**Background**

Schools teach programming with small indoor drones that pupils fly around desks, walls and each other. We need a small quadcopter with a camera for these lessons. Pupils write its flight program, take pictures and play light tag. Teachers must be able to keep a class set flying without a workshop.

**Goals**

- Flying mass of 100 g, battery included.
- 9 minutes of hover on a 3.8 V lithium supply, drawing no more than 24 W.
- Full thrust of at least 1.25 times the flying weight.
- Camera view adjustable in flight, from 25° above level to straight down.
- Position hold over a patterned floor, and obstacle sensing on all four sides.
- Light tag with an eye-safe (class 1) beam, and hits registered from behind.
- Batteries changed by hand between flights and charged outside the drone. The charging box will be designed to suit.
- Parts that children break often can be replaced without tools.

**Constraints**

- The drone is stored ready to fly in a compartment 210 x 210 x 60 mm.
- When it drifts into a flat wall at 0.3 m/s, the blades must not touch the wall.
- It must survive a 1 m drop onto a hard floor.
- An adult must be able to stop the motors at the drone even if a pupil's program hangs.
- Volume is 30,000 a year.
- Factory cost is to stay below 45 euros, battery included.

---

**What hovering asks for**

I size for 107 g, because my mass tally lands there and not at 100 g. The weight is 0.107 x 9.81 = 1.05 N, or 0.26 N per rotor.

The storage compartment and the 24 W limit settle the propeller between them. I estimate that a 75 mm propeller hovers at 16,000 rpm and 1.6 mN m. Four take 4 x 0.0016 x 1,675 rad/s = 10.7 W at the shafts.

| Question | Chosen | Alternative | Why it loses |
|---|---|---|---|
| Propeller | 75 mm | 55 mm | Shaft power rises by 75/55 to 14.6 W. At 58 % motor efficiency that adds 7 W, so the draw is about 31 W |
| | | 90 mm | With the same gaps, the width is 103.1 + 2 x 55.75 = 215 mm, over 210 |
| Motor | brushed coreless, one transistor each | brushless | Six transistors and a commutation stage per motor; the cost aim decides |
| Blade protection | four clip-on guards | rails moulded with the frame | One broken rail scraps the frame |
| Battery access | slides in from the rear | hatch in the belly | The floor sensors need the belly, and a hatch would have to carry them and their cable |
| Camera drive | servo behind, one gear stage | servo on the tilt axis | Beside the camera the nose has at most 2.4 mm free; the servo case is 12.4 mm long |

**Rotors and their seats**

The motors stand 88.1 mm apart across and 92.8 mm along. That leaves 13.1 mm between neighbouring propeller discs. The discs overlap the body in plan, so the motors stand high and the blades pass more than 6 mm above the top shell.

The motor is 8.5 x 20 mm, with 0.9 mN m/A and 0.6 ohm.

- Hover takes 1.6/0.9 = 1.8 A, and 1.8² x 0.6 = 1.9 W becomes heat. The torque is inside the 1.8 mN m rating. The upper 10 mm of the can stays bare to cool.
- With 3.8 V at the motor it reaches 21,000 rpm, so thrust is (21/16)² = 1.7 times the weight.
- With 3.3 V left after the drop in pack and leads, it reaches about 19,000 rpm and 1.4 times. A nearly empty pack leaves 3.17 V, for about 1.3 times.

Each can is pressed 10 mm deep between six crush ribs. The size over the ribs is 8.40 ± 0.045 mm, so the interference is 0.055 to 0.145 mm. Nothing else holds the can against thrust, so this size is gauged. The propeller grips a 1 mm shaft with a bore of 0.95 mm.

**Arms that double as cable ducts**

One frame carries the body's upper half, twelve struts and four motor cups. Separate arms would add four joints just where a crash bends them. Each cup hangs on three struts. The lowest has a groove underneath for the motor's two 0.7 mm leads, and ribs 1.3 mm apart pinch them there.

**A guard for drifting, not for racing**

The guard's rail clears the blade tips by 7.8 mm. A spoke bends about 1.9 mm per newton at the rail. At 0.3 m/s the drone carries ½ x 0.107 x 0.3² = 4.8 mJ, which bends one spoke by √(2 x 4.8 x 1.9) = 4.3 mm. The gap closes at roughly 0.5 m/s. Stiffer spokes would add mass that I don't have. Fingers can reach the blades between the guards at any speed, so a yellow label of 9 x 28 mm warns to keep hands and faces away, except for an adult's hand from below to stop it. It sits on the belly beside the power button, where whoever switches the drone on sees it. The hazard stays open: a blade's blow to a finger has to be tested, and the gaps closed if it injures. Beyond 0.5 m/s the blades also reach a face that the rail runs into, so the flight controller is to cap the speed at 0.4 m/s, whatever the program asks. The drone then carries 8.6 mJ, which bends one spoke by √(2 x 8.6 x 1.9) = 5.7 mm. A wall test on one guard alone is still to be done before release, and the cap must stay below the speed at which a blade first touches in it. The controller is also to land the drone if the floor camera loses the pattern by which it measures speed. Neither function is in the model yet. Lessons will fly more slowly under the cap. One guard shape serves all four corners.

**Tilting the camera**

The housing turns on two hollow trunnions. The leads of camera and laser leave through them, so they twist and are not dragged. A 26-tooth pinion on the servo drives a sector of a 32-tooth gear moulded into the housing, module 0.5, at 14.5 mm centres. The 120° from 30° up to straight down needs 120 x 32/26 = 148° of the servo's 180°.

The tilting unit weighs about 3 g. Even with all of that at the drum's edge, it needs 0.003 x 9.81 x 8.6 = 0.25 mN m, against 2.7 rated. In a knock the servo's clutch slips at 20 mN m, which puts 20/6.5 = 3.1 N on a tooth.

**Energy, and a way to stop**

Nine minutes at 24 W is 3.6 Wh. A 1.2 Ah cell at 3.8 V holds 4.56 Wh, so a flight uses 79 %. The pack is 32.6 mm wide and slides onto a three-blade plug. A leaf under it latches behind a sill, and thumb and finger release it.

The power button acts on the motor timer's break input, not on the pupil's program. Held for 2 s, it cuts the logic supply as well.

**Boards, sensors and air**

The main board lies on four silicone grommets, because its inertial sensor would otherwise feel the motors directly. The battery plug sits in the frame and reaches the board by loose leads, so pushing the pack home doesn't load the grommets.

A second board in the belly carries the floor camera, ranger and power switch. Eight infrared diodes look out through dark windows in nose, flanks and tail. A 650 nm laser under the camera fires the tag shots. A receiver under a deep red tail window registers hits.

Air enters through the belly, rises beside the pack, crosses the main board and leaves through eight slots in the top shell's rear wall. The video module's 0.7 W passes through a gap pad and the shield into an aluminium spreader.

**Materials and processes at 30,000 a year**

This volume pays for moulds and dies.

| Piece | Material | Process | What it asks of the shape |
|---|---|---|---|
| Frame, belly cover | PC-ABS | injection moulding | Parting at the body's waist; slides for the windows |
| Top shell | PC | injection moulding | Air slots open to the rim, so the core forms them |
| Tail and infrared windows | PC | injection moulding | Gates kept off the optical faces |
| Guards | PP | injection moulding | Parting follows the spokes |
| Propellers | transparent polyamide, listed as PA6 | injection moulding | One mould for each hand |
| Feet | TPE | injection moulding | Plug and leg in one |
| Camera housing, lens ring, button | ABS | injection moulding | Housing split on the lens's middle plane |
| Pinion, servo bracket | acetal | injection moulding | Even, thin sections |
| Battery tray and lid | PC-ABS V0 | injection moulding, welded | Flame-retardant; the pack is replaced whole |
| Grommets | silicone | rubber moulding | Lower flange strips from the mould |
| Shield | nickel silver | stamping | Feet solder without plating |
| Heat spreader | aluminium 1050-H14 | stamping | Flat blank |
| Barometer foam | open-cell foam | die cutting | Flat blank |
| Boards | FR4 | etched and placed | |

Motors, servo, cameras, laser, cell, connectors, antenna, warning label and screws are bought.

**Assembly and service**

1. Press the motors into the frame, push in the feet and glue in the nose windows.
2. Close the camera housing. Mesh it with the servo, both set to 10° up, and lay the pair into the upturned frame under its bracket.
3. Stick the warning label to the belly cover, fit windows, button and sensor board, and screw it on.
4. Press in the battery plug, screw the main board down and plug in the leads.
5. Snap on the top shell, slide in the pack, and add guards and propellers.

Propellers pry off, and only then can a guard be unsnapped and lifted off over the motor. The top shell comes off once the pack is out, because the pack backs its snap legs.

**Check against the brief**

- Mass 100 g: **missed**. Body and feet 31, pack 31, motors 21, boards 8, guards 8, camera and drive 5.5, propellers 2: about 107 g. Taking 7 g out of body or cell would eat into the drop strength or the nine minutes, so before I order moulds I ask the buyer: may it fly at 107 g?
- 9 minutes and 24 W: 6.2 A x 3.8 V = 23.6 W, estimated; **to be tested**.
- Thrust 1.25 times the weight: 1.4 estimated with voltage drop, 1.3 on a nearly empty pack; **to be tested**.
- Camera view: **met**, 30° up to 90° down against 25° and 90°; fully up, the blades can show in the picture's upper corners.
- Position hold, obstacle sensing, light tag: provided; ranges **to be tested**. The laser is bought as class 1; the built drone's beam must still be measured for it.
- Battery change by hand: no tools, and the pack charges outside. The latch takes about 6 N by estimate; the plug's pull is **to be tested**.
- Quick repairs: **to be tested**; a guard comes off only after its propeller, which has to be pried off by hand. The propeller goes on with about 50 N; if fingers can't free it, or the motor comes along, its bore must change.
- Compartment: **met**, 184.6 x 189.3 x 51.4 mm over guards and feet, in 210 x 210 x 60.
- Wall at 0.3 m/s: 4.3 of 7.8 mm used by calculation; **to be tested**. Beyond roughly 0.5 m/s, which the speed cap is there to prevent, the blades can reach the wall.
- 1 m drop: **to be tested**.
- Stop by hand: provided in hardware; **to be tested**.
- 30,000 a year: the processes suit it; cavities and cycle times for 120,000 guards and 240,000 infrared windows are **to be worked out**.
- Cost: **not costed**. Brushed motors, the shared guard and snap joints serve it, but the parts list must be priced against the 45 euros.

The other weak spots are brush wear and the tight tolerance of the motor seats. A worn motor means unscrewing the belly cover, so an endurance run must show its hours, and a pull test the loosest seat's grip when hot.

design.py (build123d, millimetres) builds the pieces and their assembly, and ends with product, the parts list, where each made piece names the folder of its shop programs. Its other words: bodies: what moves as one, the first standing still; joins: how the copies of a body hold; joints: a tree, each at 0 in the pose drawn; after: joints that move first; holds_by: the pair that keeps a setting, or hand, or load; stops: copies that meet at the end of a range; couples: gears, screws, belts and cables; followers: pushed along until they touch; cables: drawn only; order: each copy with the way it comes from, and how far; show: about six seconds of the product at work; comes_out: pulls right out; limbs: a latch, tab or flap that bends as part of its piece; yearly: how many are made in a year; spec: the ratings, loads, sizes and flows of such a product; drives: what moves each axis; tools: tool points with their payload; balances: it walks, flies, swims or balances; tolerances: datums, sizes and fits that matter, by piece. Part 1 of 3:

FILE: design.py
"""A programmable camera quadcopter of about 107 g. The nose points to -y; seen from there, left is -x and right is +x."""

import functools
import math

from build123d import *


# ---- Layout
LENGTH, WIDTH, HEIGHT = 189.3, 184.6, 51.4
GUARD_REACH = 48.25
MOTOR_X, MOTOR_Y = WIDTH / 2 - GUARD_REACH, LENGTH / 2 - GUARD_REACH
CORNERS = [(1, -1), (1, 1), (-1, 1), (-1, -1)]  # rotors 1 to 4; 1 and 3 turn clockwise
SIDES = (1, -1)
DRAFT, SHUT_OFF = 0.8, 3  # degrees: of walls, and of the edges of openings where a mould's halves shut on each other
ROOT_R = 0.5  # inside corners between walls
GATE_RELIEF = 0.6  # room for what is left of a gate
WALL = 1.0
PLAY = 0.05  # a side, in located and glued seats
SCREW_D, SCREW_L, PILOT_D, CLEAR_D, HEAD_ROOM_D, BOSS_D, SEAT_T = 1.4, 5, 1.1, 1.6, 3, 3.4, 1.2  # thread-forming screws

# ---- Body. Plan rows: z, half width, front y, rear y
BELLY_Z, SPLIT_Z, DECK_Z, RIM_Z = 7.5, 20, 26.5, 30.5
ROOF_Z, DECK_TOP = RIM_Z - 1.1, DECK_Z + 1.1
BODY_FULLNESS, CHEEK_FULLNESS, SHELL_FULLNESS = (4, 6), (3.5, 3.5), (4.6, 6)  # of the plan, front and rear: 2 is an ellipse
WAIST = (SPLIT_Z, 22.3, -37.3, 41.5)
FRAME_ROWS = [WAIST, (23.5, 22.1, -37, 41.2), (DECK_Z, 21.7, -36.3, 40.7), (29, 21.2, -34.8, 39.6), (RIM_Z, 20.4, -32.5, 38.2)]
BELLY_ROWS = [WAIST, (16.5, 22, -36.9, 41.2), (13, 21.2, -35.6, 40.2), (10, 19.6, -33.3, 38), (BELLY_Z, 16.5, -29.5, 34)]
CHEEK_WAIST = (SPLIT_Z, 13, -45.5, -24)
UPPER_CHEEK_ROWS = [CHEEK_WAIST, (22, 12.8, -44.9, -24.5), (24, 12.2, -42.8, -25), (25.6, 11, -38.5, -25.5)]
LOWER_CHEEK_ROWS = [CHEEK_WAIST, (17.5, 12.7, -44.7, -24.5), (15, 12, -42, -25), (12.8, 10.8, -37, -25.5)]
CHEEK_ROOM_Z = (15.5, 23.6)
BROW_Z, BROW_STEPS = 28.9, [(16.4, -35.8, 30.15), (14, -38.6, 29.8)]  # width, front y, top z
PILOT_DEPTH = SCREW_L - SEAT_T + 0.7
BELLY_SCREWS = [(sx * 19, sy * 22.5) for sx, sy in CORNERS]
SPIGOT_D, SPIGOT_H, SPIGOT_FLOAT, FAR_CLEAR_D = 3.1, 0.8, 0.25, 1.8  # the front pair locates the belly cover, the rear pair floats
BELLY_GATE_Y, BELLY_GATE_W = -6.2, 2.2  # the belly cover's gate lies under a pocket in the frame's rim

# ---- Arms. Struts: cup end and body end (x, y, top z), width, depth, length of the gusset at each end
LEAD_STRUT = {-1: ((39.6, -44.9, 23.3), (17.5, -29.6, 23.8), 3.9), 1: ((43.2, 41.8, 23.3), (20.6, 10, 24.2), 3.9)}
UPPER_STRUTS = {
    -1: [((41, -42.6, 28), (19, -22.4, 28.2), 2.2, 2.4, (3.6, 5)), ((43.6, -42, 28.2), (20.8, -3.6, 26.8), 2.2, 2.4, (3.6, 6.5))],
    1: [((40.3, 43.2, 26.4), (20.3, 25, 25.8), 2.2, 2.4, (3.6, 4.6)), ((39.4, 46, 28.2), (18.6, 33.4, 28.8), 2.5, 2.6, (3.6, 4.6))],
}
STRUT_EDGE_R, GUSSET_RUN = 0.9, 2.4
CHANNEL_W, CHANNEL_Z, PINCH_W, PINCH_AT = 1.9, 21.3, 1.3, (0.2, 0.8)  # a groove for the motor leads, and the ribs that pinch them in it
CUP_D, CUP_Z, CUP_TOE_D, CUP_TOE_Z, CUP_DRAFT = 11.7, 36, 9.2, 14, 1.3
SOCKET_D, SOCKET_Z = 7, 17.5  # for the foot
MOTOR_RIB_R, MOTOR_RIB_ANGLES, CRUSH_RIBS, CRUSH_RIB_H, CRUSH_RIB_LAND = 3.3, (0, 105, -105), 6, 0.18, 0.05
KNUCKLE_D, KNUCKLE_OUT = 8.7, 3.4
COLLAR_Z, COLLAR_H, COLLAR_D, COLLAR_GAP, COLLAR_GRIP = 28.5, 6.8, 13.9, 5, 0.05
CUP_BEAD, BEAD_ARC, BEAD_ANGLES = 0.22, 50, (80, -80)  # two beads that the collar snaps under
LUG_OUT, LUG_T, KEY_OUT = 9.6, 1.6, 6.8
FOOT_GRIP, FOOT_RING = 0.1, 0.3  # a side, of the plug and of the ring on it
FOOT_D, FOOT_NECK_D, FOOT_BORE_D, FOOT_SOLE = 7.2, 8.6, 4.8, 2

# ---- Rotors
MOTOR_D, MOTOR_L, MOTOR_Z, MOTOR_GRIP = 8.5, 20, 46, 0.1  # the 8520 coreless motor
MOTOR_SEAT_TOL = 0.045  # over the crush ribs, whose grip alone holds the can against the thrust; checked with pin gauges
SHAFT_D, SHAFT_OUT, MOTOR_NOSE_D = 1, 4.5, 3
PROP_D, PROP_HUB_D, PROP_HUB_Z, PROP_Z, PROP_ANGLE = 75, 5.4, 46.9, 49, -15
PROP_BORE_D, PROP_BORE_TOL, PROP_GRIP_L, PROP_GUIDE_D = 0.95, 0.03, 1.5, 1.02  # a blind bore, tight only at its end
PIP_D, PIP_H = 1.4, 0.3  # pips pair the clockwise propellers with their arms
BLADE_ROWS = [(1, 3.2, 8, 1.6), (5, 4.4, 22, 1.2), (10, 6.6, 22, 1), (16, 8, 18, 0.9), (23, 8, 14, 0.85), (29, 7, 12, 0.8), (34, 5.4, 10, 0.8), (PROP_D / 2, 2.4, 9, 0.75)]  # radius, chord, pitch angle, thickness
BLADE_EDGE, BLADE_CAMBER = 0.55, 0.035

# ---- Guard. The spokes' middle line: radius, z
RAIL_H, RAIL_T, RAIL_LEAN = 4.2, 2.4, 18
RAIL_R = GUARD_REACH - RAIL_T / 2 - (RAIL_H - RAIL_T) / 2 * math.sin(math.radians(RAIL_LEAN))
RAIL_Z = HEIGHT - RAIL_T / 2 - (RAIL_H - RAIL_T) / 2 * math.cos(math.radians(RAIL_LEAN))
SPOKE_Z, SPOKE_RISE = 30.3, 10.5
SPOKE_LINE = [(6.3, SPOKE_Z), (10, SPOKE_Z), (34, 31.5), (RAIL_R - SPOKE_RISE * math.tan(math.radians(RAIL_LEAN)), RAIL_Z - SPOKE_RISE), (RAIL_R, RAIL_Z)]
SPOKE_ANGLES = (-58, 0, 58)
SPOKE_W, SPOKE_EDGE_R, SPOKE_BEND = 2.2, 0.7, 14
RAIL_SPAN = 2 * (SPOKE_ANGLES[-1] - math.degrees((RAIL_H - SPOKE_W) / 2 / RAIL_R))  # its round ends finish flush with the outer spokes
SPOKE_DEPTHS = [(0, 3.4), (0.3, 3.3), (0.55, 3), (0.8, 2.6), (1, 2.2)]  # share of the way from collar to rail, depth

# ---- Top shell. Rows: y, then z of the panel, of its edge crease, of the shoulder and of the flank's foot
SHELL_PLAN, SHELL_TOP_Z, SHELL_TUMBLE = (19.9, -27.6, 37.2), 43, 2
SHELL_ROWS = [(-28.6, 30.9, 30.8, 30.9, 30.7), (-25.6, 33.1, 33, 33.2, 31), (-21, 34.8, 34.6, 35, 31.2), (-11, 36.6, 36.4, 36.9, 31.3), (0, 37.6, 37.4, 37.9, 31.3), (11, 37.8, 37.7, 38.1, 31.3), (21, 37.6, 38.4, 37.9, 31.3), (30, 37.2, 39.8, 36.9, 31.3), (39, 36.6, 40.9, 35.6, 31.3)]
PANEL_X, CREASE_X, SHOULDER_X, FLANK_X = 7.6, 10, 12.5, 20.6
SHELL_WALL = 1.15
ROLL_X, ROLL_H, ROLL_END = (10.2, 12.2, 15.2), 0.5, 24.5  # the roll along each shoulder: inner foot, crest, outer foot
RIB_COUNT, RIB_PITCH, RIB_W, RIB_H, RIB_Y = 7, 2.1, 1.1, 0.25, (-24.5, 13)
LEG_X, LEG_YS, LEG_W, LEG_Z, CATCH_Z, BARB = 17.8, (-7, 27), 4, 21, 23, 0.5  # snap legs
ANTENNA, ANTENNA_AT = (14, 7, 0.2), (0, 5, 36.3)
OUTLET_W, OUTLETS = 1.6, [(7.4, 35), (10.1, 35), (12.8, 34.4), (15.5, 32.4)]  # air slots in the rear wall: x, top z

# ---- Camera
TILT_Y, TILT_UP, TILT_RANGE = -41, 10, (-30, 90)  # range: degrees down from level
POD_W, POD_R, POD_CHIN_R = 16, 8.6, 4.2
LENS_BOSS_D, LENS_RING_D, LENS_RING_T, LENS_D, POD_FRONT = 9.6, 7.6, 1, 3.8, 9.8
LASER_DROP, LASER_BOSS_D, LASER_HOLE_D = 6.7, 6, 3
NOTCH_X, NOTCH_Y, NOTCH_WALL = POD_W / 2 + 0.4, TILT_Y + 10, 1.2
TRUNNION_D, TRUNNION_BORE, TRUNNION_PLAY = 4.4, 2.4, 0.1
CAMERA_BASE, CAMERA_BACK, CAMERA_NECK, CAMERA_BARREL_D = 7, 3, 5.6, 6.5
LASER_D, LASER_L, LASER_BACK = 4, 7.8, 1
STOP_ANGLE, STOP_DEPTH, STOP_PEG = 2 - TILT_RANGE[0], 1.1, (4, 6.8, 2.2)  # the upward stop; peg: from and to behind the axis, height
PLUG_SLIT = (1.6, 3.4)  # lets the plugs of camera and laser through their trunnions
POD_SCREW_AT, POD_DOWEL_AT, DOWEL_D, DOWEL_H = (3.9, -3.6), (2.6, 5.8), 1.2, 1.5

# ---- Tilt drive
MODULE, SECTOR_TEETH, PINION_TEETH, BACKLASH = 0.5, 32, 26, 0.07
GEAR_X, GEAR_W, SECTOR_GAPS = 5.8, 2, range(-11, 5)
GEAR_CENTRES = MODULE * (SECTOR_TEETH + PINION_TEETH) / 2
SERVO_Z = 22.2
MESH_ANGLE = math.degrees(math.asin((SERVO_Z - SPLIT_Z) / GEAR_CENTRES))
SERVO_Y = TILT_Y + GEAR_CENTRES * math.cos(math.radians(MESH_ANGLE))
SERVO_L, SERVO_W, SERVO_EAR, SERVO_EAR_X, SERVO_X, SERVO_COLLAR_X, SPLINE_D = 13.5, 6.2, 2.4, (0, 1), (-9, 3.4), 5.2, 3
SERVO_TOP = SERVO_Z + SERVO_W / 2
SERVO_FOOT = SERVO_TOP - SERVO_L
BRACKET_X, BRACKET_SCREWS = 9.7, [(s * 12.8, -23) for s in SIDES]
PINION_ROOM_X, PINION_ROOM_R = (GEAR_X - 0.6, GEAR_X + GEAR_W + 0.4), MODULE * (PINION_TEETH + 2) / 2 + 0.3

# ---- Windows
EYE_X, EYE_Y, EYE_Z, EYE_W, EYE_H, EYE_L, EYE_BULGE_D = 12.1, -35.9, 27.5, 4.4, 3.6, 3.2, 8
FLANK_EYE_X, FLANK_EYE_YS, FLANK_EYE_Z = 20.9, (0.5, 6.3), 12
TAIL_EYE_X, TAIL_EYE_Y, TAIL_EYE_Z = 10.8, 39.2, 11.6
DIODE_D, DIODE_L, DIODE_IN, LEAD_SLOT = 1.9, 2.6, 2.1, (EYE_W, 2.1)  # the slot passes a diode's two-pole JST SUR plug and clears the window's gate
TAIL_W, TAIL_Y, TAIL_SILL = 11, 32.2, 32.5
TAIL_OUTSIDE = [(TAIL_Y + PLAY, 37.15), (36.2, 36.9), (36.9, TAIL_SILL + 0.05)]  # y, z
TAIL_INSIDE = [(34.6, TAIL_SILL), (34.6, TAIL_SILL + 1), (35.5, TAIL_SILL + 1.05), (35.15, 35.85), (TAIL_Y + PLAY, 36.05)]  # a lip at its foot keeps the gate off the sill

# ---- Battery
PACK_W, PACK_Y, PACK_H, PACK_WALL, PACK_R, PACK_PLAY = 32.6, (-19, 41.6), 11.3, 0.95, 2, 0.2
PACK_TOP = DECK_Z - PACK_PLAY
PACK_Z, LID_Z, BAY_X = PACK_TOP - PACK_H, PACK_TOP - WALL, PACK_W / 2 + PACK_PLAY
CELL, CELL_Y, CELL_STEP = (30, 48, 8.5), -13.4, 4.2  # pouch cell 853048, with a tenth of its thickness to swell
BAY_FLOOR, BAY_WALL, RAIL_X, RAIL_ENDS = PACK_Z - 0.1, 1.2, 14.5, (-8, 20.1)
LEAD_IN, MOUTH_Y, KEY_H = 0.8, 39.9, 1.2
PACK_GATE_X = -10  # tray and lid are gated on the pack's nose, where nothing touches it
PLUG_X, PLUG_W, PLUG_Y, PLUG_Z, PLUG_FLANGE, PLUG_GRIP = -1, 8.6, (-22.2, -19.1), (21.2, 25.3), (9.8, 1.2), 0.03
PIN_PITCH, PIN_Y, PIN_HOLE_D = 3, -13.6, 1.4
PIN_XS = [PLUG_X + k * PIN_PITCH for k in (-1, 0, 1)]  # plus, thermistor, minus
BLADE_T, BLADE_L, BLADE_Z, PACK_SOCKET_W, PACK_SOCKET_L = 0.5, 3.4, (22, 24.5), 10, 4.4
LATCH_W, LATCH_Y, LATCH_Z, LATCH_T, LATCH_POST = 12, (24.6, 46), 11.7, 1.6, 1.6  # from its root to the thumb pad's end
SILL_Y, SILL_Z, LATCH_BITE, GRIP_RIBS = 37.3, LATCH_Z - 0.1, 0.7, (42.1, 43.8, 45.5)

# ---- Boards
BOARD_T = 0.8
BOARD_W, BOARD_Y, BOARD_Z, BOARD_R = 31, (-20, 35), 28.8, (2, 4)  # corners: front, rear
BOARD_TOP = BOARD_Z + BOARD_T
MOUNTS = [(s * 11.3, y) for y in (-6, 29) for s in SIDES]
MOUNT_POST_D, MOUNT_TOP, MOUNT_HOLE_D, GROMMET_D, GROMMET_SQUEEZE = 3.2, 30.7, 4.2, 5.4, 0.3
BOARD_SCREW_L, WASHER_HEAD_D = 4, 4.5
MODULE_AT, MODULE_SIZE, BAROMETER_AT, HIT_RECEIVER_AT = (0, 17.5), (9, 9, 1.2), (2.2, 4.3), (0, TAIL_Y + 0.9)
SHIELD_W, SHIELD_T, PAD_W, PAD_T = 12.6, 0.2, 8, 0.5
SHIELD_BEND_R, SHIELD_FLAP, SHIELD_GAP, SHIELD_VENT_D, SHIELD_VENT_AT = 0.2, 10.6, 2.4, 1.5, 4
SHIELD_H = MODULE_SIZE[2] + PAD_T + SHIELD_T
SHIELD_RELIEF_W, SHIELD_RELIEF_H = 7, 0.4  # between its feet, each flap stands clear of the board's tracks
SPREADER, SPREADER_R, SPREADER_Y = (16, 19, 0.5), 1.5, 18.5
FOAM, FOAM_R, FOAM_Z = (4, 4, 2), 0.6, 1
SENSOR_W, SENSOR_Y, SENSOR_Z, SENSOR_R = 25, (-6.8, 22), 12, 2
SENSOR_SCREWS = [(7.4, 1.2), (-6.4, 18.5)]
FLOW_Y, FLOW_BASE, FLOW_LENS_D, RANGER_Y, RANGER_WINDOW = 2, 6.5, 4.4, 9.4, (6, 3.6)
BUTTON_Y, BUTTON_D, BUTTON_FLANGE_D, BUTTON_PLAY = 17.5, 5, 6.8, 0.25
LABEL, LABEL_AT = (9, 28, 0.2), (9.8, 8.5)  # the warning, on the belly between the vents and beside the button
SWITCH, PLUNGER_D, PLUNGER_OUT, SWITCH_TRAVEL = (4.2, 2.8, 1.4), 1.8, 0.5, 0.25  # the KMR2 tactile switch
FLAT_CABLE_Y, WIRE_WAY_X, NOSE_WAY_X, NOSE_WAY_Y = 16.5, 18.2, (9.3, 13.6), -25
MOTOR_SOCKET_X, MOTOR_SOCKET_YS = 12.1, {-1: -11.8, 1: 6.4}
SERVO_SOCKET, LASER_SOCKET, EYE_SOCKETS = (-12.1, -17.2), (-5.25, -17.2), {1: (5.5, -17.2), -1: (-12.1, 1.5)}
CAMERA_SOCKET, FLAT_SOCKET, ANTENNA_SOCKET = (11.7, -16.9), (12.4, FLAT_CABLE_Y), (-11.5, 12.6)
SENSOR_SOCKET_X, FLANK_SOCKET_XS, FLANK_SOCKET_Y, TAIL_SOCKET = 9.2, (3, 8.8), -4.2, (9.9, 10.4)
WIRE_PITCH, WIRE_MOUTH, FLEX_MOUTH = 0.8, (2, 0.9), (2.2, 0.5)  # JST SUR and Hirose FH26; mouths: out from the socket's middle, and above the board
MOTOR_PITCH, MOTOR_MOUTH = 1.2, 2.6  # Molex Pico-EZmate
VENT_COUNT, VENT_PITCH, VENT_W, VENT_ROWS = 7, 3, 1.3, [(-13, 10), (27.5, 5)]  # rows: y, length
DECK_WINDOW_X, DECK_WINDOW_YS = 8, [(-12, 8), (11, 32)]
GALLERY_X, GALLERY_YS = (BAY_X + BAY_WALL, 19.8), [(-15.8, -10.4), (-3.6, 2), (3.2, 9.6), (FLAT_CABLE_Y - 5.7, FLAT_CABLE_Y + 3.1)]


# ======================================================================== Shared shapes
def lean(height, draft=DRAFT):
    return abs(height) * math.tan(math.radians(draft))


def plan(z, half, front, rear, fullness, inset=0.0):
    """A closed plan outline at height z, between an ellipse and a rectangle."""
    middle, quarters = (0 if rear > 0 else (front + rear) / 2), []
    for sx, sy in CORNERS:
        n, a, b = fullness[sy > 0], sx * (half - inset), (rear if sy > 0 else front) - middle - sy * inset
        turns = [(math.cos(k * math.pi / 16), math.sin(k * math.pi / 16)) for k in range(9)]
        points = [Vector(a * c / (r := (c**n + s**n) ** (1 / n)), middle + b * s / r, z) for c, s in turns]
        ways = [Vector(0, b, 0) * math.pi / 16, Vector(-a, 0, 0) * math.pi / 16]
        quarters.append(Edge.make_spline(points, ways, parameters=list(range(9)), scale=False))
    return Wire(quarters)


def hull(rows, fullness, wall=0.0, end=None):
    """A smooth body through plan rows; with a wall, the room inside it, which stops at height end."""
    inner = []
    for k, row in enumerate(rows):
        a, b = rows[max(k - 1, 0)], rows[min(k + 1, len(rows) - 1)]
        inner.append([row[0], *(row[i] - way * wall * min(math.hypot(1, (b[i] - a[i]) / (b[0] - a[0])), 2) for i, way in ((1, 1), (2, -1), (3, 1)))])
    if end:
        k = next(k for k, row in enumerate(inner) if abs(row[0] - rows[0][0]) >= abs(end - rows[0][0]))
        a, b = inner[k - 1 : k + 1]
        inner[k:] = [[u + (v - u) * (end - a[0]) / (b[0] - a[0]) for u, v in zip(a, b)]]
    return Solid.make_loft([plan(*row, fullness) for row in inner])


def block(x0, x1, y0, y1, z0, z1, r=0.0, draft=DRAFT):
    """A rib, pad or pocket that narrows from z0 toward z1."""
    with BuildPart() as part:
        for z, inset in ((z0, 0), (z1, lean(z1 - z0, draft))):
            with BuildSketch(Plane.XY.offset(z)):
                with Locations(((x0 + x1) / 2, (y0 + y1) / 2)):
                    size = (abs(x1 - x0) - 2 * inset, abs(y1 - y0) - 2 * inset)
                    RectangleRounded(*size, r - inset) if r else Rectangle(*size)
        loft(ruled=True)
    return part.part


def rounded(solid, end, r=ROOT_R):
    """With the edges of its lowest (end 0) or highest (-1) face rounded."""
    return solid.fillet(r, solid.faces().sort_by(Axis.Z)[end].edges())


def roots(builder):
    """The edges where the last feature meets what was there, less those that lie in the split."""
    return [edge for edge in builder.edges(Select.NEW) if abs(edge.position_at(0.5).Z - SPLIT_Z) > 0.01]


def slab(z0, z1, y0=-70, y1=70):
    """Everything between two heights."""
    return block(-70, 70, y0, y1, z0, z1, draft=0)


def post(x, y, d, z0, z1, draft=DRAFT):
    """A boss or cored hole that narrows from z0 toward z1."""
    at = Plane((x, y, z0), z_dir=(0, 0, z1 - z0))
    return Solid.make_cone(d / 2, d / 2 - lean(z1 - z0, draft), abs(z1 - z0), at) if draft else Solid.make_cylinder(d / 2, abs(z1 - z0), at)


def rod(d, a, b):
    return Solid.make_cylinder(d / 2, (Vector(b) - Vector(a)).length, Plane(a, z_dir=Vector(b) - Vector(a)))


def turned(*points):
    """A solid of revolution about z through (radius, z) points."""
    with BuildPart() as part:
        with BuildSketch(Plane.XZ):
            Polygon(*points, align=None)
        revolve(axis=Axis.Z)
    return part.part


def prism(plane, points, start, end):
    """A polygon on a plane, drawn out from start to end along the plane's normal."""
    with BuildPart() as part:
        with BuildSketch(plane.offset(start)):
            Polygon(*points, align=None)
        extrude(amount=end - start, dir=plane.z_dir)
    return part.part


def pilot(x, y, z, way, depth):
    """The cored hole for a thread-forming screw, with its lead-in, from z upward (way 1) or downward (-1)."""
    r = PILOT_D / 2 + lean(depth / 2, 0.6)
    return Pos(x, y, z) * turned((0, -way), (r + 0.2, -way), (r + 0.2, 0), (r, way * 0.2), (r - lean(depth, 0.6), way * depth), (0, way * depth))


def corner(sx, sy, z=0):
    """On a motor's axis, with x pointing outward along the diagonal."""
    return Location((sx * MOTOR_X, sy * MOTOR_Y, z), (0, 0, math.degrees(math.atan2(sy, sx))))


def tooth_gap(teeth):
    """The gap between two involute teeth of 20 degrees, about the x axis."""
    pitch_r = MODULE * teeth / 2
    base_r, root_r = pitch_r * math.cos(math.radians(20)), pitch_r - 1.25 * MODULE
    involute = lambda r: math.tan(a := math.acos(min(base_r / r, 1))) - a
    half = lambda r: (math.pi * MODULE + BACKLASH) / (4 * pitch_r) + involute(r) - involute(pitch_r)
    radii = [root_r + k * 2.45 * MODULE / 6 for k in range(7)]
    flanks = [[(r * math.cos(half(r)), s * r * math.sin(half(r))) for r in radii] for s in SIDES]
    with BuildSketch() as gap:
        with BuildLine():
            Spline(*flanks[0])
            Spline(*flanks[1])
            Line(flanks[0][0], flanks[1][0])
            Polyline(flanks[0][-1], (pitch_r + 1.2, flanks[0][-1][1]), (pitch_r + 1.2, flanks[1][-1][1]), flanks[1][-1])
        make_face()
    return gap.sketch


# Each window's face, looking out along z: the nose pair, two in each flank and the tail pair
NOSE_EYES = [Plane((s * EYE_X, EYE_Y, EYE_Z), x_dir=(1, 0, 0), z_dir=(0, -1, 0)).location for s in SIDES]
FLANK_EYES = [Plane((s * FLANK_EYE_X, y, FLANK_EYE_Z), x_dir=(0, 1, 0), z_dir=(s, 0, 0)).location for s in SIDES for y in FLANK_EYE_YS]
TAIL_EYES = [Plane((s * TAIL_EYE_X, TAIL_EYE_Y, TAIL_EYE_Z), x_dir=(1, 0, 0), z_dir=(0, 1, 0)).location for s in SIDES]
EYES = NOSE_EYES + FLANK_EYES + TAIL_EYES


@functools.cache
def eye_seat(out=2):
    """The stepped hole for an infrared window and its diode's plug."""
    with BuildPart() as seat:
        for z, more in ((-EYE_L, PLAY), (out, PLAY + 2 * lean(EYE_L + out, 0.6))):
            with BuildSketch(Plane.XY.offset(z)):
                SlotOverall(EYE_W + more, EYE_H + more)
        loft(ruled=True)
        with BuildSketch(Plane.XY.offset(-EYE_L)):
            SlotOverall(*LEAD_SLOT)
        extrude(amount=-1.5)
    return seat.part


# ======================================================================== Frame
def strut_place(a, b, sx):
    """A strut's own axes (x from the cup toward the body) and its length."""
    way = Vector(sx * (b[0] - a[0]), b[1] - a[1], 0)
    return Plane((sx * a[0], a[1], 0), x_dir=way.normalized(), z_dir=(0, 0, 1)).location, way.length


def strut_wall(a, b, width, sx):
    """A drafted, round-topped wall that stands on the parting plane."""
    place, length = strut_place(a, b, sx)
    foot = width / 2 + lean(12)
    with BuildPart() as wall:
        with BuildSketch(Plane.YZ) as section:
            Polygon((-foot, a[2] - 12), (foot, a[2] - 12), (width / 2, a[2]), (-width / 2, a[2]), align=None)
            fillet(section.vertices().group_by(Axis.Y)[-1], STRUT_EDGE_R)
        extrude(amount=math.hypot(length, b[2] - a[2]), dir=Vector(length, 0, b[2] - a[2]).normalized())
        split(bisect_by=Plane.XY.offset(SPLIT_Z))
    return place * wall.part


def strut_arch(a, b, width, depth, gussets, sx):
    """The opening under an upper strut, between its two gussets."""
    place, length = strut_place(a, b, sx)
    start, end = gussets[0], length - gussets[1]
    under = lambda s: (s, a[2] - depth + (b[2] - a[2]) * s / length)
    with BuildPart() as arch:
        with BuildSketch(Plane.XZ) as side:
            Polygon((start - 0.2, SPLIT_Z - 0.5), (end + 0.2, SPLIT_Z - 0.5), under(end - GUSSET_RUN), under(start + GUSSET_RUN / 2), align=None)
            fillet(side.vertices().sort_by(Axis.Y)[-2:], 3)
        extrude(amount=width, both=True)
        top = max(a[2], b[2]) - depth
        foot = width / 2 + 0.1 + lean(top - SPLIT_Z + 0.5, SHUT_OFF)
        add(block(0, length, -foot, foot, SPLIT_Z - 0.5, top, draft=SHUT_OFF), mode=Mode.INTERSECT)
    return place * arch.part


def lead_channel(sx, sy):
    """The way of a motor's leads: a slot in the cup, a groove under the lowest strut and a gap in the body's wall."""
    place, length = strut_place(*LEAD_STRUT[sy][:2], sx)
    with BuildPart() as channel:
        add(rounded(block(-2.6, length + 1.2, -CHANNEL_W / 2 - 0.1, CHANNEL_W / 2 + 0.1, CUP_TOE_Z - 0.5, CHANNEL_Z), -1))
        add([block(k * length - 0.5, k * length + 0.5, s * PINCH_W / 2, s * CHANNEL_W, CHANNEL_Z, CUP_TOE_Z - 0.5, 0.4) for k in PINCH_AT for s in SIDES], mode=Mode.SUBTRACT)
    return place * channel.part


def arm_pip(sx, sy):
    a, b, _ = LEAD_STRUT[sy]
    x, y, z = ((u + v) / 2 for u, v in zip(a, b))
    return post(sx * x, y, PIP_D, z - 0.2, z + PIP_H, 10)


def cup_r(z):
    return CUP_D / 2 - lean(z - SPLIT_Z, CUP_DRAFT)


@functools.cache
def motor_cup():
    """Cup, knuckle, and the key and beads for the guard's collar; x points away from the body."""
    neck = COLLAR_Z + COLLAR_H + 0.1
    r = cup_r(neck)
    with BuildPart() as bead:
        with BuildSketch(Plane.XZ):
            Polygon((r - 0.1, neck - 0.1), (r + CUP_BEAD, neck + CUP_BEAD), (r + CUP_BEAD, CUP_Z - 0.25), (r - 0.1, CUP_Z), align=None)
        revolve(axis=Axis.Z, revolution_arc=BEAD_ARC)
    with BuildPart() as cup:
        with BuildSketch(Plane.XZ):
            with BuildLine():
                Polyline((CUP_D / 2, SPLIT_Z), (cup_r(CUP_Z), CUP_Z), (0, CUP_Z), (0, CUP_TOE_Z), (CUP_TOE_D / 2, CUP_TOE_Z))
                RadiusArc((CUP_TOE_D / 2, CUP_TOE_Z), (CUP_D / 2, SPLIT_Z), -20)
            make_face()
        revolve(axis=Axis.Z)
        add([Rot(0, 0, a - BEAD_ARC / 2) * bead.part for a in BEAD_ANGLES])
        add(post(-KNUCKLE_OUT, 0, KNUCKLE_D, SPLIT_Z, COLLAR_Z, CUP_DRAFT))
        add(block(-KEY_OUT, -MOTOR_D / 2, -COLLAR_GAP / 2 + 0.1, COLLAR_GAP / 2 - 0.1, COLLAR_Z, COLLAR_Z + COLLAR_H - 0.5, 0.5, CUP_DRAFT))
    return cup.part


@functools.cache
def cup_bore():
    """The motor's seat with its crush ribs and three stop ribs, the room for the leads and the foot's socket."""
    stop_z, crest = MOTOR_Z - MOTOR_L, (MOTOR_D - MOTOR_GRIP) / 2
    low, high = crest + CRUSH_RIB_H, crest + CRUSH_RIB_H + lean(CUP_Z - stop_z, 0.6)
    with BuildPart() as rib:  # a narrow, upright land, which a pin can gauge and which yields before the cup does
        add(prism(Plane.XY, [(crest - CRUSH_RIB_LAND / 2, 0), (crest + 0.4, -0.45), (crest + 0.4, 0.45)], stop_z, CUP_Z))
        add(turned((0, stop_z), (crest, stop_z), (crest, CUP_Z - 1), (high + 0.1, CUP_Z), (0, CUP_Z)), mode=Mode.SUBTRACT)
    with BuildPart() as bore:
        add(turned((0, CUP_TOE_Z), (SOCKET_D / 2 + 0.2, CUP_TOE_Z), (SOCKET_D / 2, CUP_TOE_Z + 0.2), (SOCKET_D / 2, SOCKET_Z), (crest - 0.09, SPLIT_Z), (crest - 0.02, stop_z), (low, stop_z), (high, CUP_Z), (0, CUP_Z)))
        with PolarLocations(0, CRUSH_RIBS, 30):
            add(rib.part, mode=Mode.SUBTRACT)
        add([Rot(0, 0, a) * block(MOTOR_RIB_R - 0.1, CUP_D / 2, -0.7, 0.7, SOCKET_Z, stop_z, draft=1) for a in MOTOR_RIB_ANGLES], mode=Mode.SUBTRACT)
    return bore.part


def camera_notch(z, more=0.0):
    """The opening for the camera, from the split up or down to z; with more, the outside of its walls."""
    grown = lean(z - SPLIT_Z) if more else 0
    start, end = (z, SPLIT_Z) if more else (SPLIT_Z, z)
    return block(-NOTCH_X - more - grown, NOTCH_X + more + grown, -56, NOTCH_Y + (WALL + 0.1 + grown if more else 0), start, end)


def tilt_bearing():
    return rod(TRUNNION_D + 2 * TRUNNION_PLAY, (-NOTCH_X - NOTCH_WALL - 0.3, TILT_Y, SPLIT_Z), (NOTCH_X + NOTCH_WALL + 0.3, TILT_Y, SPLIT_Z))


def pinion_gap(z):
    return block(PINION_ROOM_X[0] - 0.1, PINION_ROOM_X[1] + 0.1, NOTCH_Y - lean(SPLIT_Z - z, SHUT_OFF), SERVO_Y + PINION_ROOM_R - 0.7, SPLIT_Z, z, draft=SHUT_OFF)


def pinion_hood(wall=0.0):
    """Keeps the wires in the board's well out of the teeth; without a wall, the room under it."""
    r, top = PINION_ROOM_R + wall, ROOF_Z + wall
    back = lambda z: (SERVO_Y + r * math.sqrt(2) - (z - SERVO_Z), z)  # a tangent at 45 degrees
    foot = DECK_TOP - 0.5 if wall else DECK_Z - ROOT_R - 0.1
    return prism(Plane.YZ, [(SERVO_Y - 1, foot), back(foot), back(top), (SERVO_Y - 1, top)], PINION_ROOM_X[0] - wall, PINION_ROOM_X[1] + wall)


def bay_mouth(z):
    """The pack's way through the tail, from the split up or down to z, with its lead-in."""
    flare = z + math.copysign(2 * LEAD_IN, z - SPLIT_Z)
    side = [(30, SPLIT_Z), (50, SPLIT_Z), (50, flare), (MOUTH_Y + 2 * LEAD_IN, flare), (MOUTH_Y, z), (30, z)]
    half = BAY_X + lean(DECK_Z - SPLIT_Z, SHUT_OFF)
    return prism(Plane.YZ, side, -half - 1, half + 1) & block(-half, half, 29, 49, SPLIT_Z, flare, draft=SHUT_OFF)


def bay_walls():
    """They guide the pack and part it from the galleries, in which the motor leads and the flat cable rise."""
    hanging = lambda *sizes, z=SPLIT_Z, r=0.0: block(*sizes, DECK_Z + 0.1, z, r, 0.6)
    x, front, r = BAY_X + BAY_WALL, PACK_Y[0] - PACK_PLAY, PACK_R + PACK_PLAY
    nose = hanging(-x, x, front - BAY_WALL, 0, r=r + BAY_WALL) - block(-BAY_X - 0.07, BAY_X + 0.07, front - 0.07, 5, SPLIT_Z - 0.1, DECK_Z + 0.2, r + 0.07, 0.6)
    walls = [nose & hanging(r - BAY_X, -x - 1, front - 2, LEG_YS[0] - LEG_W / 2 - 0.5), hanging(-BAY_X, -x, LEG_YS[0] + LEG_W / 2 + 0.5, GALLERY_YS[-1][1])]
    return walls + [wall.mirror(Plane.YZ) for wall in walls]


def flat_cable_guard():
    return block(BAY_X, BAY_X + BAY_WALL, FLAT_CABLE_Y - 3, GALLERY_YS[-1][1], DECK_Z + 0.1, PACK_Z + 0.3, draft=0.6)


def plug_outline(more=0.0):
    """The battery plug in plan: a T, whose flange takes the pack's push and pull."""
    body, flange, neck_y = PLUG_W / 2 + more, PLUG_FLANGE[0] / 2 + more, PLUG_Y[0] + PLUG_FLANGE[1] + more
    right = [(flange, PLUG_Y[0] - more), (flange, neck_y), (body, neck_y), (body, PLUG_Y[1] + more)]
    return [(PLUG_X + x, y) for x, y in right] + [(PLUG_X - x, y) for x, y in right[::-1]]


def plug_pocket():
    with BuildPart() as pocket:
        for z, more in ((PLUG_Z[0], -PLUG_GRIP), (DECK_TOP - 0.4, lean(DECK_TOP - PLUG_Z[0], 0.6) - PLUG_GRIP), (DECK_TOP + 0.1, 0.3)):
            with BuildSketch(Plane.XY.offset(z)):
                Polygon(*plug_outline(more), align=None)
        loft(ruled=True)
    return pocket.part


def plug_holder_reach():
    """All that lies ahead of the leaning face from which the plug's blades stand."""
    return block(-BAY_X, BAY_X, NOTCH_Y, PLUG_Y[1] - PLAY, DECK_Z, SPLIT_Z, draft=SHUT_OFF)


def frame_pockets():
    """What the core cuts into the frame from below."""
    ways = [block(s * NOSE_WAY_X[0], s * NOSE_WAY_X[1], SHELL_PLAN[1] - 1, NOSE_WAY_Y, DECK_Z - 0.5, ROOF_Z, 0.5) for s in SIDES]  # from the nose into the well
    ways += [block(s * GALLERY_X[0], s * GALLERY_X[1], *ys, DECK_Z - ROOT_R - 0.1, ROOF_Z, 0.5) for s in SIDES for ys in GALLERY_YS]  # for plugs, and air from the belly's vents
    ear = block(SERVO_EAR_X[0] - 0.1, SERVO_EAR_X[1] + 0.1, SERVO_Y - SERVO_W / 2, SERVO_Y + SERVO_W / 2 + 0.1, SERVO_TOP - 0.1, SERVO_TOP + SERVO_EAR + 0.2)
    channels = [lead_channel(sx, sy) for sx, sy in CORNERS]
    channels += [block(s * 20, s * (WAIST[1] - 0.1), 11.2, 14.2, SPLIT_Z - 0.5, CHANNEL_Z) for s in SIDES]  # blunts the wall where the rear leads come in
    pinion = [block(*PINION_ROOM_X, NOTCH_Y - 1, SERVO_Y, SPLIT_Z, ROOF_Z), pinion_hood()]
    relief = block(WAIST[1] - WALL - 0.5, WAIST[1] + 0.4, BELLY_GATE_Y - BELLY_GATE_W / 2 - 0.5, BELLY_GATE_Y + BELLY_GATE_W / 2 + 0.5, SPLIT_Z - 0.5, SPLIT_Z + GATE_RELIEF, 0.5)
    return [tilt_bearing(), *pinion, bay_mouth(DECK_Z), ear, relief, *ways, *channels]


def deck_openings():
    """Windows for the plug's blades, the snap legs and the air under the board."""
    window = lambda x0, x1, y0, y1, r=0.4: block(x0, x1, y0, y1, RIM_Z + 1, DECK_Z - ROOT_R - 0.1, r, draft=0)
    out = [window(PIN_XS[0] - 1, PIN_XS[-1] + 1, PLUG_Y[1] - 1, PLUG_Y[1] + BLADE_L + 0.4)]
    out += [window(-DECK_WINDOW_X, DECK_WINDOW_X, *ys, 2) for ys in DECK_WINDOW_YS]
    out += [window(s * (LEG_X - SHELL_WALL - BARB - 0.3), s * (LEG_X + PLAY), y - LEG_W / 2 - 0.2, y + LEG_W / 2 + 0.2, 0) for s in SIDES for y in LEG_YS]
    return out


def nose_roof(wall, top, more=0.0):
    """The room under the nose's roof, which runs round the front corners of the board's well."""
    reach = slab(SPLIT_Z, RIM_Z, y1=SHELL_PLAN[1] + more) + [block(s * (16 - more), s * 25, SHELL_PLAN[1] - 1, -24.6 + more, SPLIT_Z, RIM_Z) for s in SIDES]
    return hull(FRAME_ROWS[2:], BODY_FULLNESS, wall, top) & reach


@functools.cache
def frame_room():
    """The hollow under deck and nose, less the walls, ribs and bosses that stand in it."""
    rear_of_servo = SERVO_Y + SERVO_W / 2 + PLAY
    with BuildPart() as room:
        add(rounded(hull(FRAME_ROWS, BODY_FULLNESS, WALL, DECK_Z), -1))
        cradle = block(SERVO_X[0], GEAR_X - 1, rear_of_servo, PLUG_Y[0] - 0.1, DECK_Z, SPLIT_Z + 0.5)  # for the servo
        holder = block(PLUG_X - PLUG_FLANGE[0] / 2 - 1.25, PLUG_X + PLUG_FLANGE[0] / 2 + 1.25, rear_of_servo + 0.5, PLUG_Y[1], DECK_Z, SPLIT_Z) & plug_holder_reach()  # for the battery plug
        add([cradle + holder, *bay_walls()], mode=Mode.SUBTRACT)
        fillet(room.faces().sort_by(Axis.Z)[-1].inner_wires().edges(), ROOT_R)
        add(roof := nose_roof(WALL + 0.2, ROOF_Z))
        extrude(roof.faces().sort_by(Axis.Z)[0], amount=ROOT_R)  # down through the deck's rounded corner
        add(hull(UPPER_CHEEK_ROWS, CHEEK_FULLNESS, WALL, CHEEK_ROOM_Z[1]))
        standing = [camera_notch(RIM_Z, NOTCH_WALL)]
        standing += [block(x, x + 1.15, SHELL_PLAN[1], rear_of_servo + 0.5, DECK_Z, SERVO_TOP) for x in (SERVO_X[0] + 1, SERVO_X[1] - 1.4)]
        standing += [block(s * NOTCH_X, s * (EYE_X + 3.2), EYE_Y - 2, EYE_Y + EYE_L + 1.2, RIM_Z, EYE_Z - 2.8) for s in SIDES]
        standing += [post(x, y, BOSS_D + 0.3, DECK_Z, SPLIT_Z, 1.5) for x, y in BRACKET_SCREWS]
        standing += [block(x - math.copysign(BOSS_D / 2, x), x * 1.4, y - BOSS_D / 2 - 0.1, y + BOSS_D / 2 + 0.1, DECK_Z, SPLIT_Z, BOSS_D / 2) for x, y in BELLY_SCREWS]
        standing += [block(s * (LEG_X + PLAY), s * 24, y - 0.7, y + 0.7, DECK_Z, CATCH_Z) for s in SIDES for y in LEG_YS]  # the top shell hooks under these
        add(standing, mode=Mode.SUBTRACT)
    return room.part


@functools.cache
def eye_bulge():
    with BuildPart() as bulge:
        add(post(0, EYE_Y + EYE_BULGE_D / 2 + 0.1, EYE_BULGE_D + 0.2, SPLIT_Z + 1, RIM_Z - 0.15))
        fillet(bulge.edges().group_by(Axis.Z)[-1], 1.2)
    return bulge.part


def brow_step(width, front, top):
    with BuildPart() as step:
        add(block(-width / 2, width / 2, front, NOTCH_Y, BROW_Z, top, 0.8, draft=8))
        fillet(step.edges().group_by(Axis.Z)[-1], 0.4)
    return step.part


@functools.cache
def make_frame():
    with BuildPart() as frame:
        add(hull(FRAME_ROWS, BODY_FULLNESS))
        for sx, sy in CORNERS:
            for strut in UPPER_STRUTS[sy]:
                add(strut_wall(*strut[:3], sx))
                fillet(roots(frame), ROOT_R)
                add(strut_arch(*strut, sx), mode=Mode.SUBTRACT)
        add(hull(UPPER_CHEEK_ROWS, CHEEK_FULLNESS))
        add([Pos(s * (EYE_X - 0.3), 0, 0) * eye_bulge() for s in SIDES])
        add([brow_step(*sizes) for sizes in BROW_STEPS])
        for sx, sy in CORNERS:
            add([corner(sx, sy) * motor_cup(), strut_wall(*LEAD_STRUT[sy], sx)])
        add(frame_room(), mode=Mode.SUBTRACT)
        well = Solid.make_loft([plan(RIM_Z + 0.5, *SHELL_PLAN, SHELL_FULLNESS, WALL), plan(DECK_TOP, *SHELL_PLAN, SHELL_FULLNESS, WALL + 0.15)], True)
        add(rounded(well, 0), mode=Mode.SUBTRACT)  # the board's well
        add([pinion_hood(WALL), flat_cable_guard(), *(arm_pip(*c) for c in CORNERS[::2])])
        add([corner(sx, sy) * cup_bore() for sx, sy in CORNERS], mode=Mode.SUBTRACT)
        add([camera_notch(BROW_Z), *frame_pockets()], mode=Mode.SUBTRACT)
        add([*deck_openings(), plug_pocket()], mode=Mode.SUBTRACT)
        add([at * eye_seat() for at in NOSE_EYES], mode=Mode.SUBTRACT)
        add([post(x, y, MOUNT_POST_D, DECK_TOP, MOUNT_TOP, 1.5) for x, y in MOUNTS])
        add([post(x, y, SPIGOT_D, SPLIT_Z, SPLIT_Z - SPIGOT_H, 3) for x, y in BELLY_SCREWS])
        add([pilot(x, y, MOUNT_TOP, -1, MOUNT_TOP - DECK_Z + 0.1) for x, y in MOUNTS], mode=Mode.SUBTRACT)
        add([pilot(x, y, SPLIT_Z - SPIGOT_H, 1, PILOT_DEPTH) for x, y in BELLY_SCREWS] + [pilot(x, y, SPLIT_Z, 1, PILOT_DEPTH) for x, y in BRACKET_SCREWS], mode=Mode.SUBTRACT)
    return frame.part


# ======================================================================== Belly cover
BELLY_SEAT_Z = SPLIT_Z - SPIGOT_H - SEAT_T


def screw_recess(x, y, wall=0.0):
    """The scallop in the belly's flank that takes a screw's head and the driver; with a wall, its outside."""
    r = HEAD_ROOM_D / 2 + wall + lean(BELLY_SEAT_Z - BELLY_Z + 1)
    return block(x - math.copysign(r, x), x * 1.6, y - r, y + r, BELLY_Z - 1, SPLIT_Z if wall else BELLY_SEAT_Z, r - 0.05)


def spigot_seat(x, y):
    """Beside the tilt bearings, a close round seat on the right and a slot toward it on the left; wide seats at the rear."""
    close, wide = SPIGOT_D + 2 * PLAY, SPIGOT_D + 2 * SPIGOT_FLOAT
    if x > 0 or y > 0:
        return post(x, y, wide if y > 0 else close, SPLIT_Z, SPLIT_Z - SPIGOT_H, 3)
    with BuildPart() as slot:
        with BuildSketch(Plane.XY.offset(SPLIT_Z)):
            with Locations((x, y)):
                SlotOverall(wide, close)
        extrude(amount=-SPIGOT_H, taper=3)
    return slot.part


def belly_openings():
    """Through the floor: flow camera, ranger, button and vents."""
    z0, z1 = BELLY_Z - 0.5, BELLY_Z + WALL + 0.01
    out = [post(0, FLOW_Y, FLOW_LENS_D + 1.4, z0, z1, 12), post(0, BUTTON_Y, BUTTON_D + 0.4, z0, z1, 0)]
    out.append(block(-RANGER_WINDOW[0] / 2, RANGER_WINDOW[0] / 2, RANGER_Y - RANGER_WINDOW[1] / 2, RANGER_Y + RANGER_WINDOW[1] / 2, z0, z1, 1, 0))
    for y, length in VENT_ROWS:
        middles = [(k - (VENT_COUNT - 1) / 2) * VENT_PITCH for k in range(VENT_COUNT)]
        out += [block(x - VENT_W / 2, x + VENT_W / 2, y - length / 2, y + length / 2, z0, z1, VENT_W / 2 - 0.05, 0) for x in middles]
    return out


@functools.cache
def belly_room():
    floor = BELLY_Z + WALL
    rail = lambda s, y0, y1: block(s * (RAIL_X - 0.55), s * (RAIL_X + 0.55), y0, y1, BELLY_Z, BAY_FLOOR, draft=0.6)  # the battery slides on these
    ramp = prism(Plane.YZ, [(RAIL_ENDS[0] + 1, BAY_FLOOR - 1.6), (RAIL_ENDS[0] + 1, BAY_FLOOR), (RAIL_ENDS[0] - 3, BAY_FLOOR)], -BAY_X, BAY_X)
    with BuildPart() as room:
        add(hull(BELLY_ROWS, BODY_FULLNESS, WALL, floor))
        blended = [camera_notch(BELLY_Z, NOTCH_WALL), *(screw_recess(x, y, 0.9) for x, y in BELLY_SCREWS)]
        blended += [post(x, y, BOSS_D, floor - 0.1, SENSOR_Z) for x, y in SENSOR_SCREWS]
        blended += [block(s * (FLANK_EYE_X - EYE_L - 1), s * 24, FLANK_EYE_YS[0] - 3.3, FLANK_EYE_YS[1] + 3.3, BELLY_Z, FLANK_EYE_Z + 2.8, draft=0.6) for s in SIDES]
        blended += [rail(s, RAIL_ENDS[1], 43) for s in SIDES]
        for feature in blended:
            add(feature, mode=Mode.SUBTRACT)
            fillet(roots(room), ROOT_R)
        add(hull(LOWER_CHEEK_ROWS, CHEEK_FULLNESS, WALL, CHEEK_ROOM_Z[0]) - camera_notch(BELLY_Z, NOTCH_WALL))
        standing = [block(-TAIL_EYE_X, TAIL_EYE_X, SILL_Y, 45, BELLY_Z, SILL_Z, draft=0)]  # the sill that the pack's latch drops behind
        for s in SIDES:
            standing.append(rail(s, PACK_Y[0] - 1.2, RAIL_ENDS[0]) - ramp)
            standing.append(block(s * (RAIL_X - 2), s * 18, PACK_Y[0] - 1.25, PACK_Y[0] + 0.05, BELLY_Z, SPLIT_Z - 2, draft=0.6))  # the battery's stop
            standing.append(block(s * (BAY_X - 0.3), s * 19, BELLY_SCREWS[0][1], PACK_Y[0] - 0.5, BELLY_Z, SPLIT_Z - 2, draft=0.6))  # ties it to the screw's boss
            standing.append(block(s * (TAIL_EYE_X - 3.3), s * RAIL_X, TAIL_EYE_Y - EYE_L - 1, 45, BELLY_Z, TAIL_EYE_Z + 2.8, draft=0.6))
        add(standing, mode=Mode.SUBTRACT)
    return room.part


def belly_notches():
    """What the core cuts into the rim."""
    latch_way = block(-LATCH_W / 2 - 0.7, LATCH_W / 2 + 0.7, 34, 48, PACK_Z, SILL_Z, draft=SHUT_OFF)
    return [pinion_gap(SERVO_Z - 7), bay_mouth(BAY_FLOOR), latch_way]


@functools.cache
def make_belly_cover():
    with BuildPart() as cover:
        add(hull(BELLY_ROWS, BODY_FULLNESS))
        add(hull(LOWER_CHEEK_ROWS, CHEEK_FULLNESS))
        add(belly_room(), mode=Mode.SUBTRACT)
        add([belly_camera_notch(), tilt_bearing(), *belly_notches()], mode=Mode.SUBTRACT)
        add(block(-NOTCH_X - 0.5, STOP_DEPTH - 0.35 - POD_W / 2, TILT_Y + STOP_PEG[0], TILT_Y + STOP_PEG[1], SPLIT_Z, SPLIT_Z - STOP_PEG[2]))  # the camera's upward stop
        add([at * eye_seat() for at in FLANK_EYES + TAIL_EYES], mode=Mode.SUBTRACT)
        add([screw_recess(x, y) for x, y in BELLY_SCREWS], mode=Mode.SUBTRACT)
        add(belly_openings(), mode=Mode.SUBTRACT)
        add([spigot_seat(x, y) for x, y in BELLY_SCREWS], mode=Mode.SUBTRACT)
        add([post(x, y, CLEAR_D if x > 0 > y else FAR_CLEAR_D, BELLY_SEAT_Z - 1, SPLIT_Z, 0) for x, y in BELLY_SCREWS], mode=Mode.SUBTRACT)
        add([pilot(x, y, SENSOR_Z, -1, BOARD_SCREW_L - BOARD_T + 0.5) for x, y in SENSOR_SCREWS], mode=Mode.SUBTRACT)
    return cover.part

def belly_camera_notch():
    grown = lean(SPLIT_Z - BELLY_Z + 1, 0.6)
    return block(-NOTCH_X - grown, NOTCH_X + grown, -56, NOTCH_Y + grown, BELLY_Z - 1, SPLIT_Z, draft=0.6)


# ======================================================================== Top shell
def canopy(wall=0.0):
    """The ribbed panel, the creases that rise into fins, the shoulders and the flanks; with a wall, the ceiling under them."""
    sections = []
    for y, panel, crease, shoulder, foot in SHELL_ROWS:
        if wall:
            panel, crease, shoulder, foot = panel - wall, crease - wall - 0.5 * max(crease - panel, 0), shoulder - 1.2 * wall - 0.15 * max(crease - panel, 0), foot - 1.35 * wall
        at = lambda x, z: Vector(x, y, z)
        edge, xs = panel - 0.1 + 0.15 * (crease - panel), (-CREASE_X, -PANEL_X, -PANEL_X / 2, 0, PANEL_X / 2, PANEL_X, CREASE_X)
        edges = [Edge.make_spline([at(x, z) for x, z in zip(xs, (crease, edge, panel, panel, panel, edge, crease))], parameters=list(xs))]
        for s in SIDES:
            flank = [at(s * CREASE_X, crease), at(s * SHOULDER_X, shoulder), at(s * (SHOULDER_X + FLANK_X) / 2, foot + 0.54 * (shoulder - foot)), at(s * FLANK_X, foot)]
            edges += [Edge.make_spline(flank, parameters=[0, 3, 7, 11]), Edge.make_line(flank[-1], at(s * FLANK_X, DECK_Z))]
        sections.append(Wire([*edges, Edge.make_line(at(-FLANK_X, DECK_Z), at(FLANK_X, DECK_Z))]))
    return Solid.make_loft(sections)


def shell_skirt(wall=0.0):
    return Solid.make_loft([plan(RIM_Z, *SHELL_PLAN, SHELL_FULLNESS, wall), plan(SHELL_TOP_Z, *SHELL_PLAN, SHELL_FULLNESS, wall + SHELL_TUMBLE)], True)


def shell_dome(wall=0.0):
    return shell_skirt(wall) & canopy(wall)


def shoulder_roll(s):
    """It runs from the nose along the panel, and dives into the fin's flank with a round end."""
    rows = [(y, shoulder, foot) for y, _, _, shoulder, foot in SHELL_ROWS if y < ROLL_END]
    sections = []
    for y, shoulder, foot in [*rows, (ROLL_END, rows[-1][1] - 2 * ROLL_H, rows[-1][2] - 2 * ROLL_H)]:
        heights = (shoulder - 0.6, shoulder + ROLL_H, shoulder - 0.3 * (shoulder - foot) - 0.3)
        inner, crest, outer = (Vector(s * x, y, z) for x, z in zip(ROLL_X, heights))
        sections.append(Wire([Edge.make_three_point_arc(inner, crest, outer), Edge.make_line(outer, inner)]))
    return Solid.make_loft(sections) & shell_skirt(0.05)


def tail_notch():
    grown = lean(10)
    return block(-TAIL_W / 2 - grown, TAIL_W / 2 + grown, TAIL_Y - grown, 45, TAIL_SILL + 10, TAIL_SILL)


def air_outlets():
    """Open toward the rim, so that the core forms them."""
    return [block(s * x - OUTLET_W / 2, s * x + OUTLET_W / 2, TAIL_Y, 45, RIM_Z, top) for s in SIDES for x, top in OUTLETS]


def snap_leg(s, y, top):
    """A leg that reaches through the deck and hooks under a rib. It lets go at 45 degrees once the pack, which backs it, is out."""
    inner = LEG_X - SHELL_WALL
    side = [(inner - lean(top - LEG_Z), top), (inner, LEG_Z), (LEG_X - 0.15, LEG_Z), (LEG_X + BARB, CATCH_Z - BARB - 0.2), (LEG_X + BARB, CATCH_Z - BARB), (LEG_X, CATCH_Z), (LEG_X, RIM_Z), (LEG_X + 1.4, RIM_Z), (LEG_X + 1.4, top)]
    return prism(Plane.XZ, [(s * x, z) for x, z in side], -y - LEG_W, -y + LEG_W) & block(-25, 25, y - LEG_W / 2 - 0.1, y + LEG_W / 2 + 0.1, top, LEG_Z)


@functools.cache
def make_top_shell():
    with BuildPart() as ribs:
        with BuildSketch(Plane.XY.offset(RIM_Z)):
            with Locations((0, sum(RIB_Y) / 2)):
                with GridLocations(RIB_PITCH, 1, RIB_COUNT, 1):
                    SlotOverall(RIB_Y[1] - RIB_Y[0], RIB_W, rotation=90)
        extrude(amount=SHELL_TOP_Z - RIM_Z)
        add(Pos(0, 0, RIB_H) * canopy(), mode=Mode.INTERSECT)
    with BuildPart() as room:
        add(shell_dome(SHELL_WALL))
        x, y, z = ANTENNA_AT
        add(block(x - ANTENNA[0] / 2 - 0.3, x + ANTENNA[0] / 2 + 0.3, y - ANTENNA[1] / 2 - 0.3, y + ANTENNA[1] / 2 + 0.3, z + 1, z, 1, 5), mode=Mode.SUBTRACT)  # the antenna's flat pad
    with BuildPart() as shell:
        add(shell_dome())
        add([ribs.part, *(shoulder_roll(s) for s in SIDES)])
        add(room.part, mode=Mode.SUBTRACT)
        in_wall = shell_dome(SHELL_WALL / 2) + slab(LEG_Z - 1, RIM_Z)
        add([snap_leg(s, y, RIM_Z + 4) & in_wall for s in SIDES for y in LEG_YS])
        add([tail_notch(), *air_outlets()], mode=Mode.SUBTRACT)
    return shell.part


@functools.cache
def make_tail_window():
    """Frosted, and so deep a red that it looks black: it passes a 650 nm shot and scatters it onto the hit receiver under it."""
    with BuildPart() as window:
        add(prism(Plane.YZ, TAIL_OUTSIDE + TAIL_INSIDE, -TAIL_W, TAIL_W))
        with BuildSketch(Plane.XY.offset(TAIL_SILL - 1)):
            with Locations((0, TAIL_Y + 3)):
                Trapezoid(TAIL_W - PLAY, 6, 90 - 0.6)
        extrude(amount=7, mode=Mode.INTERSECT)
    return window.part


@functools.cache
def make_infrared_window():
    with BuildPart() as window:
        for z, less in ((-EYE_L, 0), (0, 2 * lean(EYE_L, 0.6))):
            with BuildSketch(Plane.XY.offset(z)):
                SlotOverall(EYE_W - less, EYE_H - less)
        loft(ruled=True)
        fillet(window.edges().group_by(Axis.Z)[-1], 0.6)
        add(post(0, 0, DIODE_D + 2 * PLAY, -EYE_L, DIODE_IN - EYE_L, 0), mode=Mode.SUBTRACT)
    return window.part


# ======================================================================== Arm ends
def spoke_path():
    with BuildLine(Plane.XZ) as path:
        FilletPolyline(*SPOKE_LINE, radius=SPOKE_BEND)
    return path.line


@functools.cache
def make_guard():
    """On the motor's axis, at its true height; the middle spoke points along x."""
    path = Wire(spoke_path().edges())
    with BuildPart() as spoke:
        for share, depth in SPOKE_DEPTHS:
            with BuildSketch(Plane(path.position_at(share), x_dir=(0, 1, 0), z_dir=path.tangent_at(share))):
                RectangleRounded(SPOKE_W, depth, SPOKE_EDGE_R)
        sweep(path=path, multisection=True)
    leaning = Pos(RAIL_R, 0, RAIL_Z) * Rot(0, RAIL_LEAN, 0)
    with BuildPart() as rail_end:  # the rail's section, turned about its own middle
        with BuildSketch(Plane.XZ):
            SlotOverall(RAIL_H, RAIL_T, rotation=90)
            split(bisect_by=Plane.XZ, keep=Keep.BOTTOM)
        revolve(axis=Axis.X, revolution_arc=180)
    with BuildPart() as rail:
        with BuildSketch(Plane.XZ):
            with Locations((RAIL_R, RAIL_Z)):
                SlotOverall(RAIL_H, RAIL_T, rotation=90 - RAIL_LEAN)
        revolve(axis=Axis.Z, revolution_arc=RAIL_SPAN)
        add([leaning * rail_end.part, Rot(0, 0, RAIL_SPAN) * leaning * Rot(180, 0, 0) * rail_end.part])
    top = COLLAR_Z + COLLAR_H
    with BuildPart() as guard:
        for z in (COLLAR_Z, top):  # collar and lugs draw away from the spokes' plane
            add(post(0, 0, COLLAR_D, SPOKE_Z, z))
            add([block(-LUG_OUT, -4, s * COLLAR_GAP / 2, s * (COLLAR_GAP / 2 + LUG_T), SPOKE_Z, z, 0.4) for s in SIDES])
        slit, flare = COLLAR_GAP / 2 + PLAY, COLLAR_GAP / 2 + PLAY + lean(top - SPOKE_Z, SHUT_OFF)
        add(block(-LUG_OUT - 1, 0, -slit, slit, SPOKE_Z, COLLAR_Z, draft=0), mode=Mode.SUBTRACT)
        add(block(-LUG_OUT - 1, 0, -flare, flare, top, SPOKE_Z, draft=SHUT_OFF), mode=Mode.SUBTRACT)
        add(rail.part, rotation=(0, 0, -RAIL_SPAN / 2))
        add([Rot(0, 0, a) * spoke.part for a in SPOKE_ANGLES])
        add(collar_bore(), mode=Mode.SUBTRACT)
    return guard.part


def collar_bore():
    """A little smaller than the cup, so that the slit collar springs on and grips."""
    r = lambda z: cup_r(z) - COLLAR_GRIP
    return turned((0, COLLAR_Z), (r(COLLAR_Z) + 0.3, COLLAR_Z), (r(COLLAR_Z + 0.3), COLLAR_Z + 0.3), (r(COLLAR_Z + COLLAR_H), COLLAR_Z + COLLAR_H), (0, COLLAR_Z + COLLAR_H))
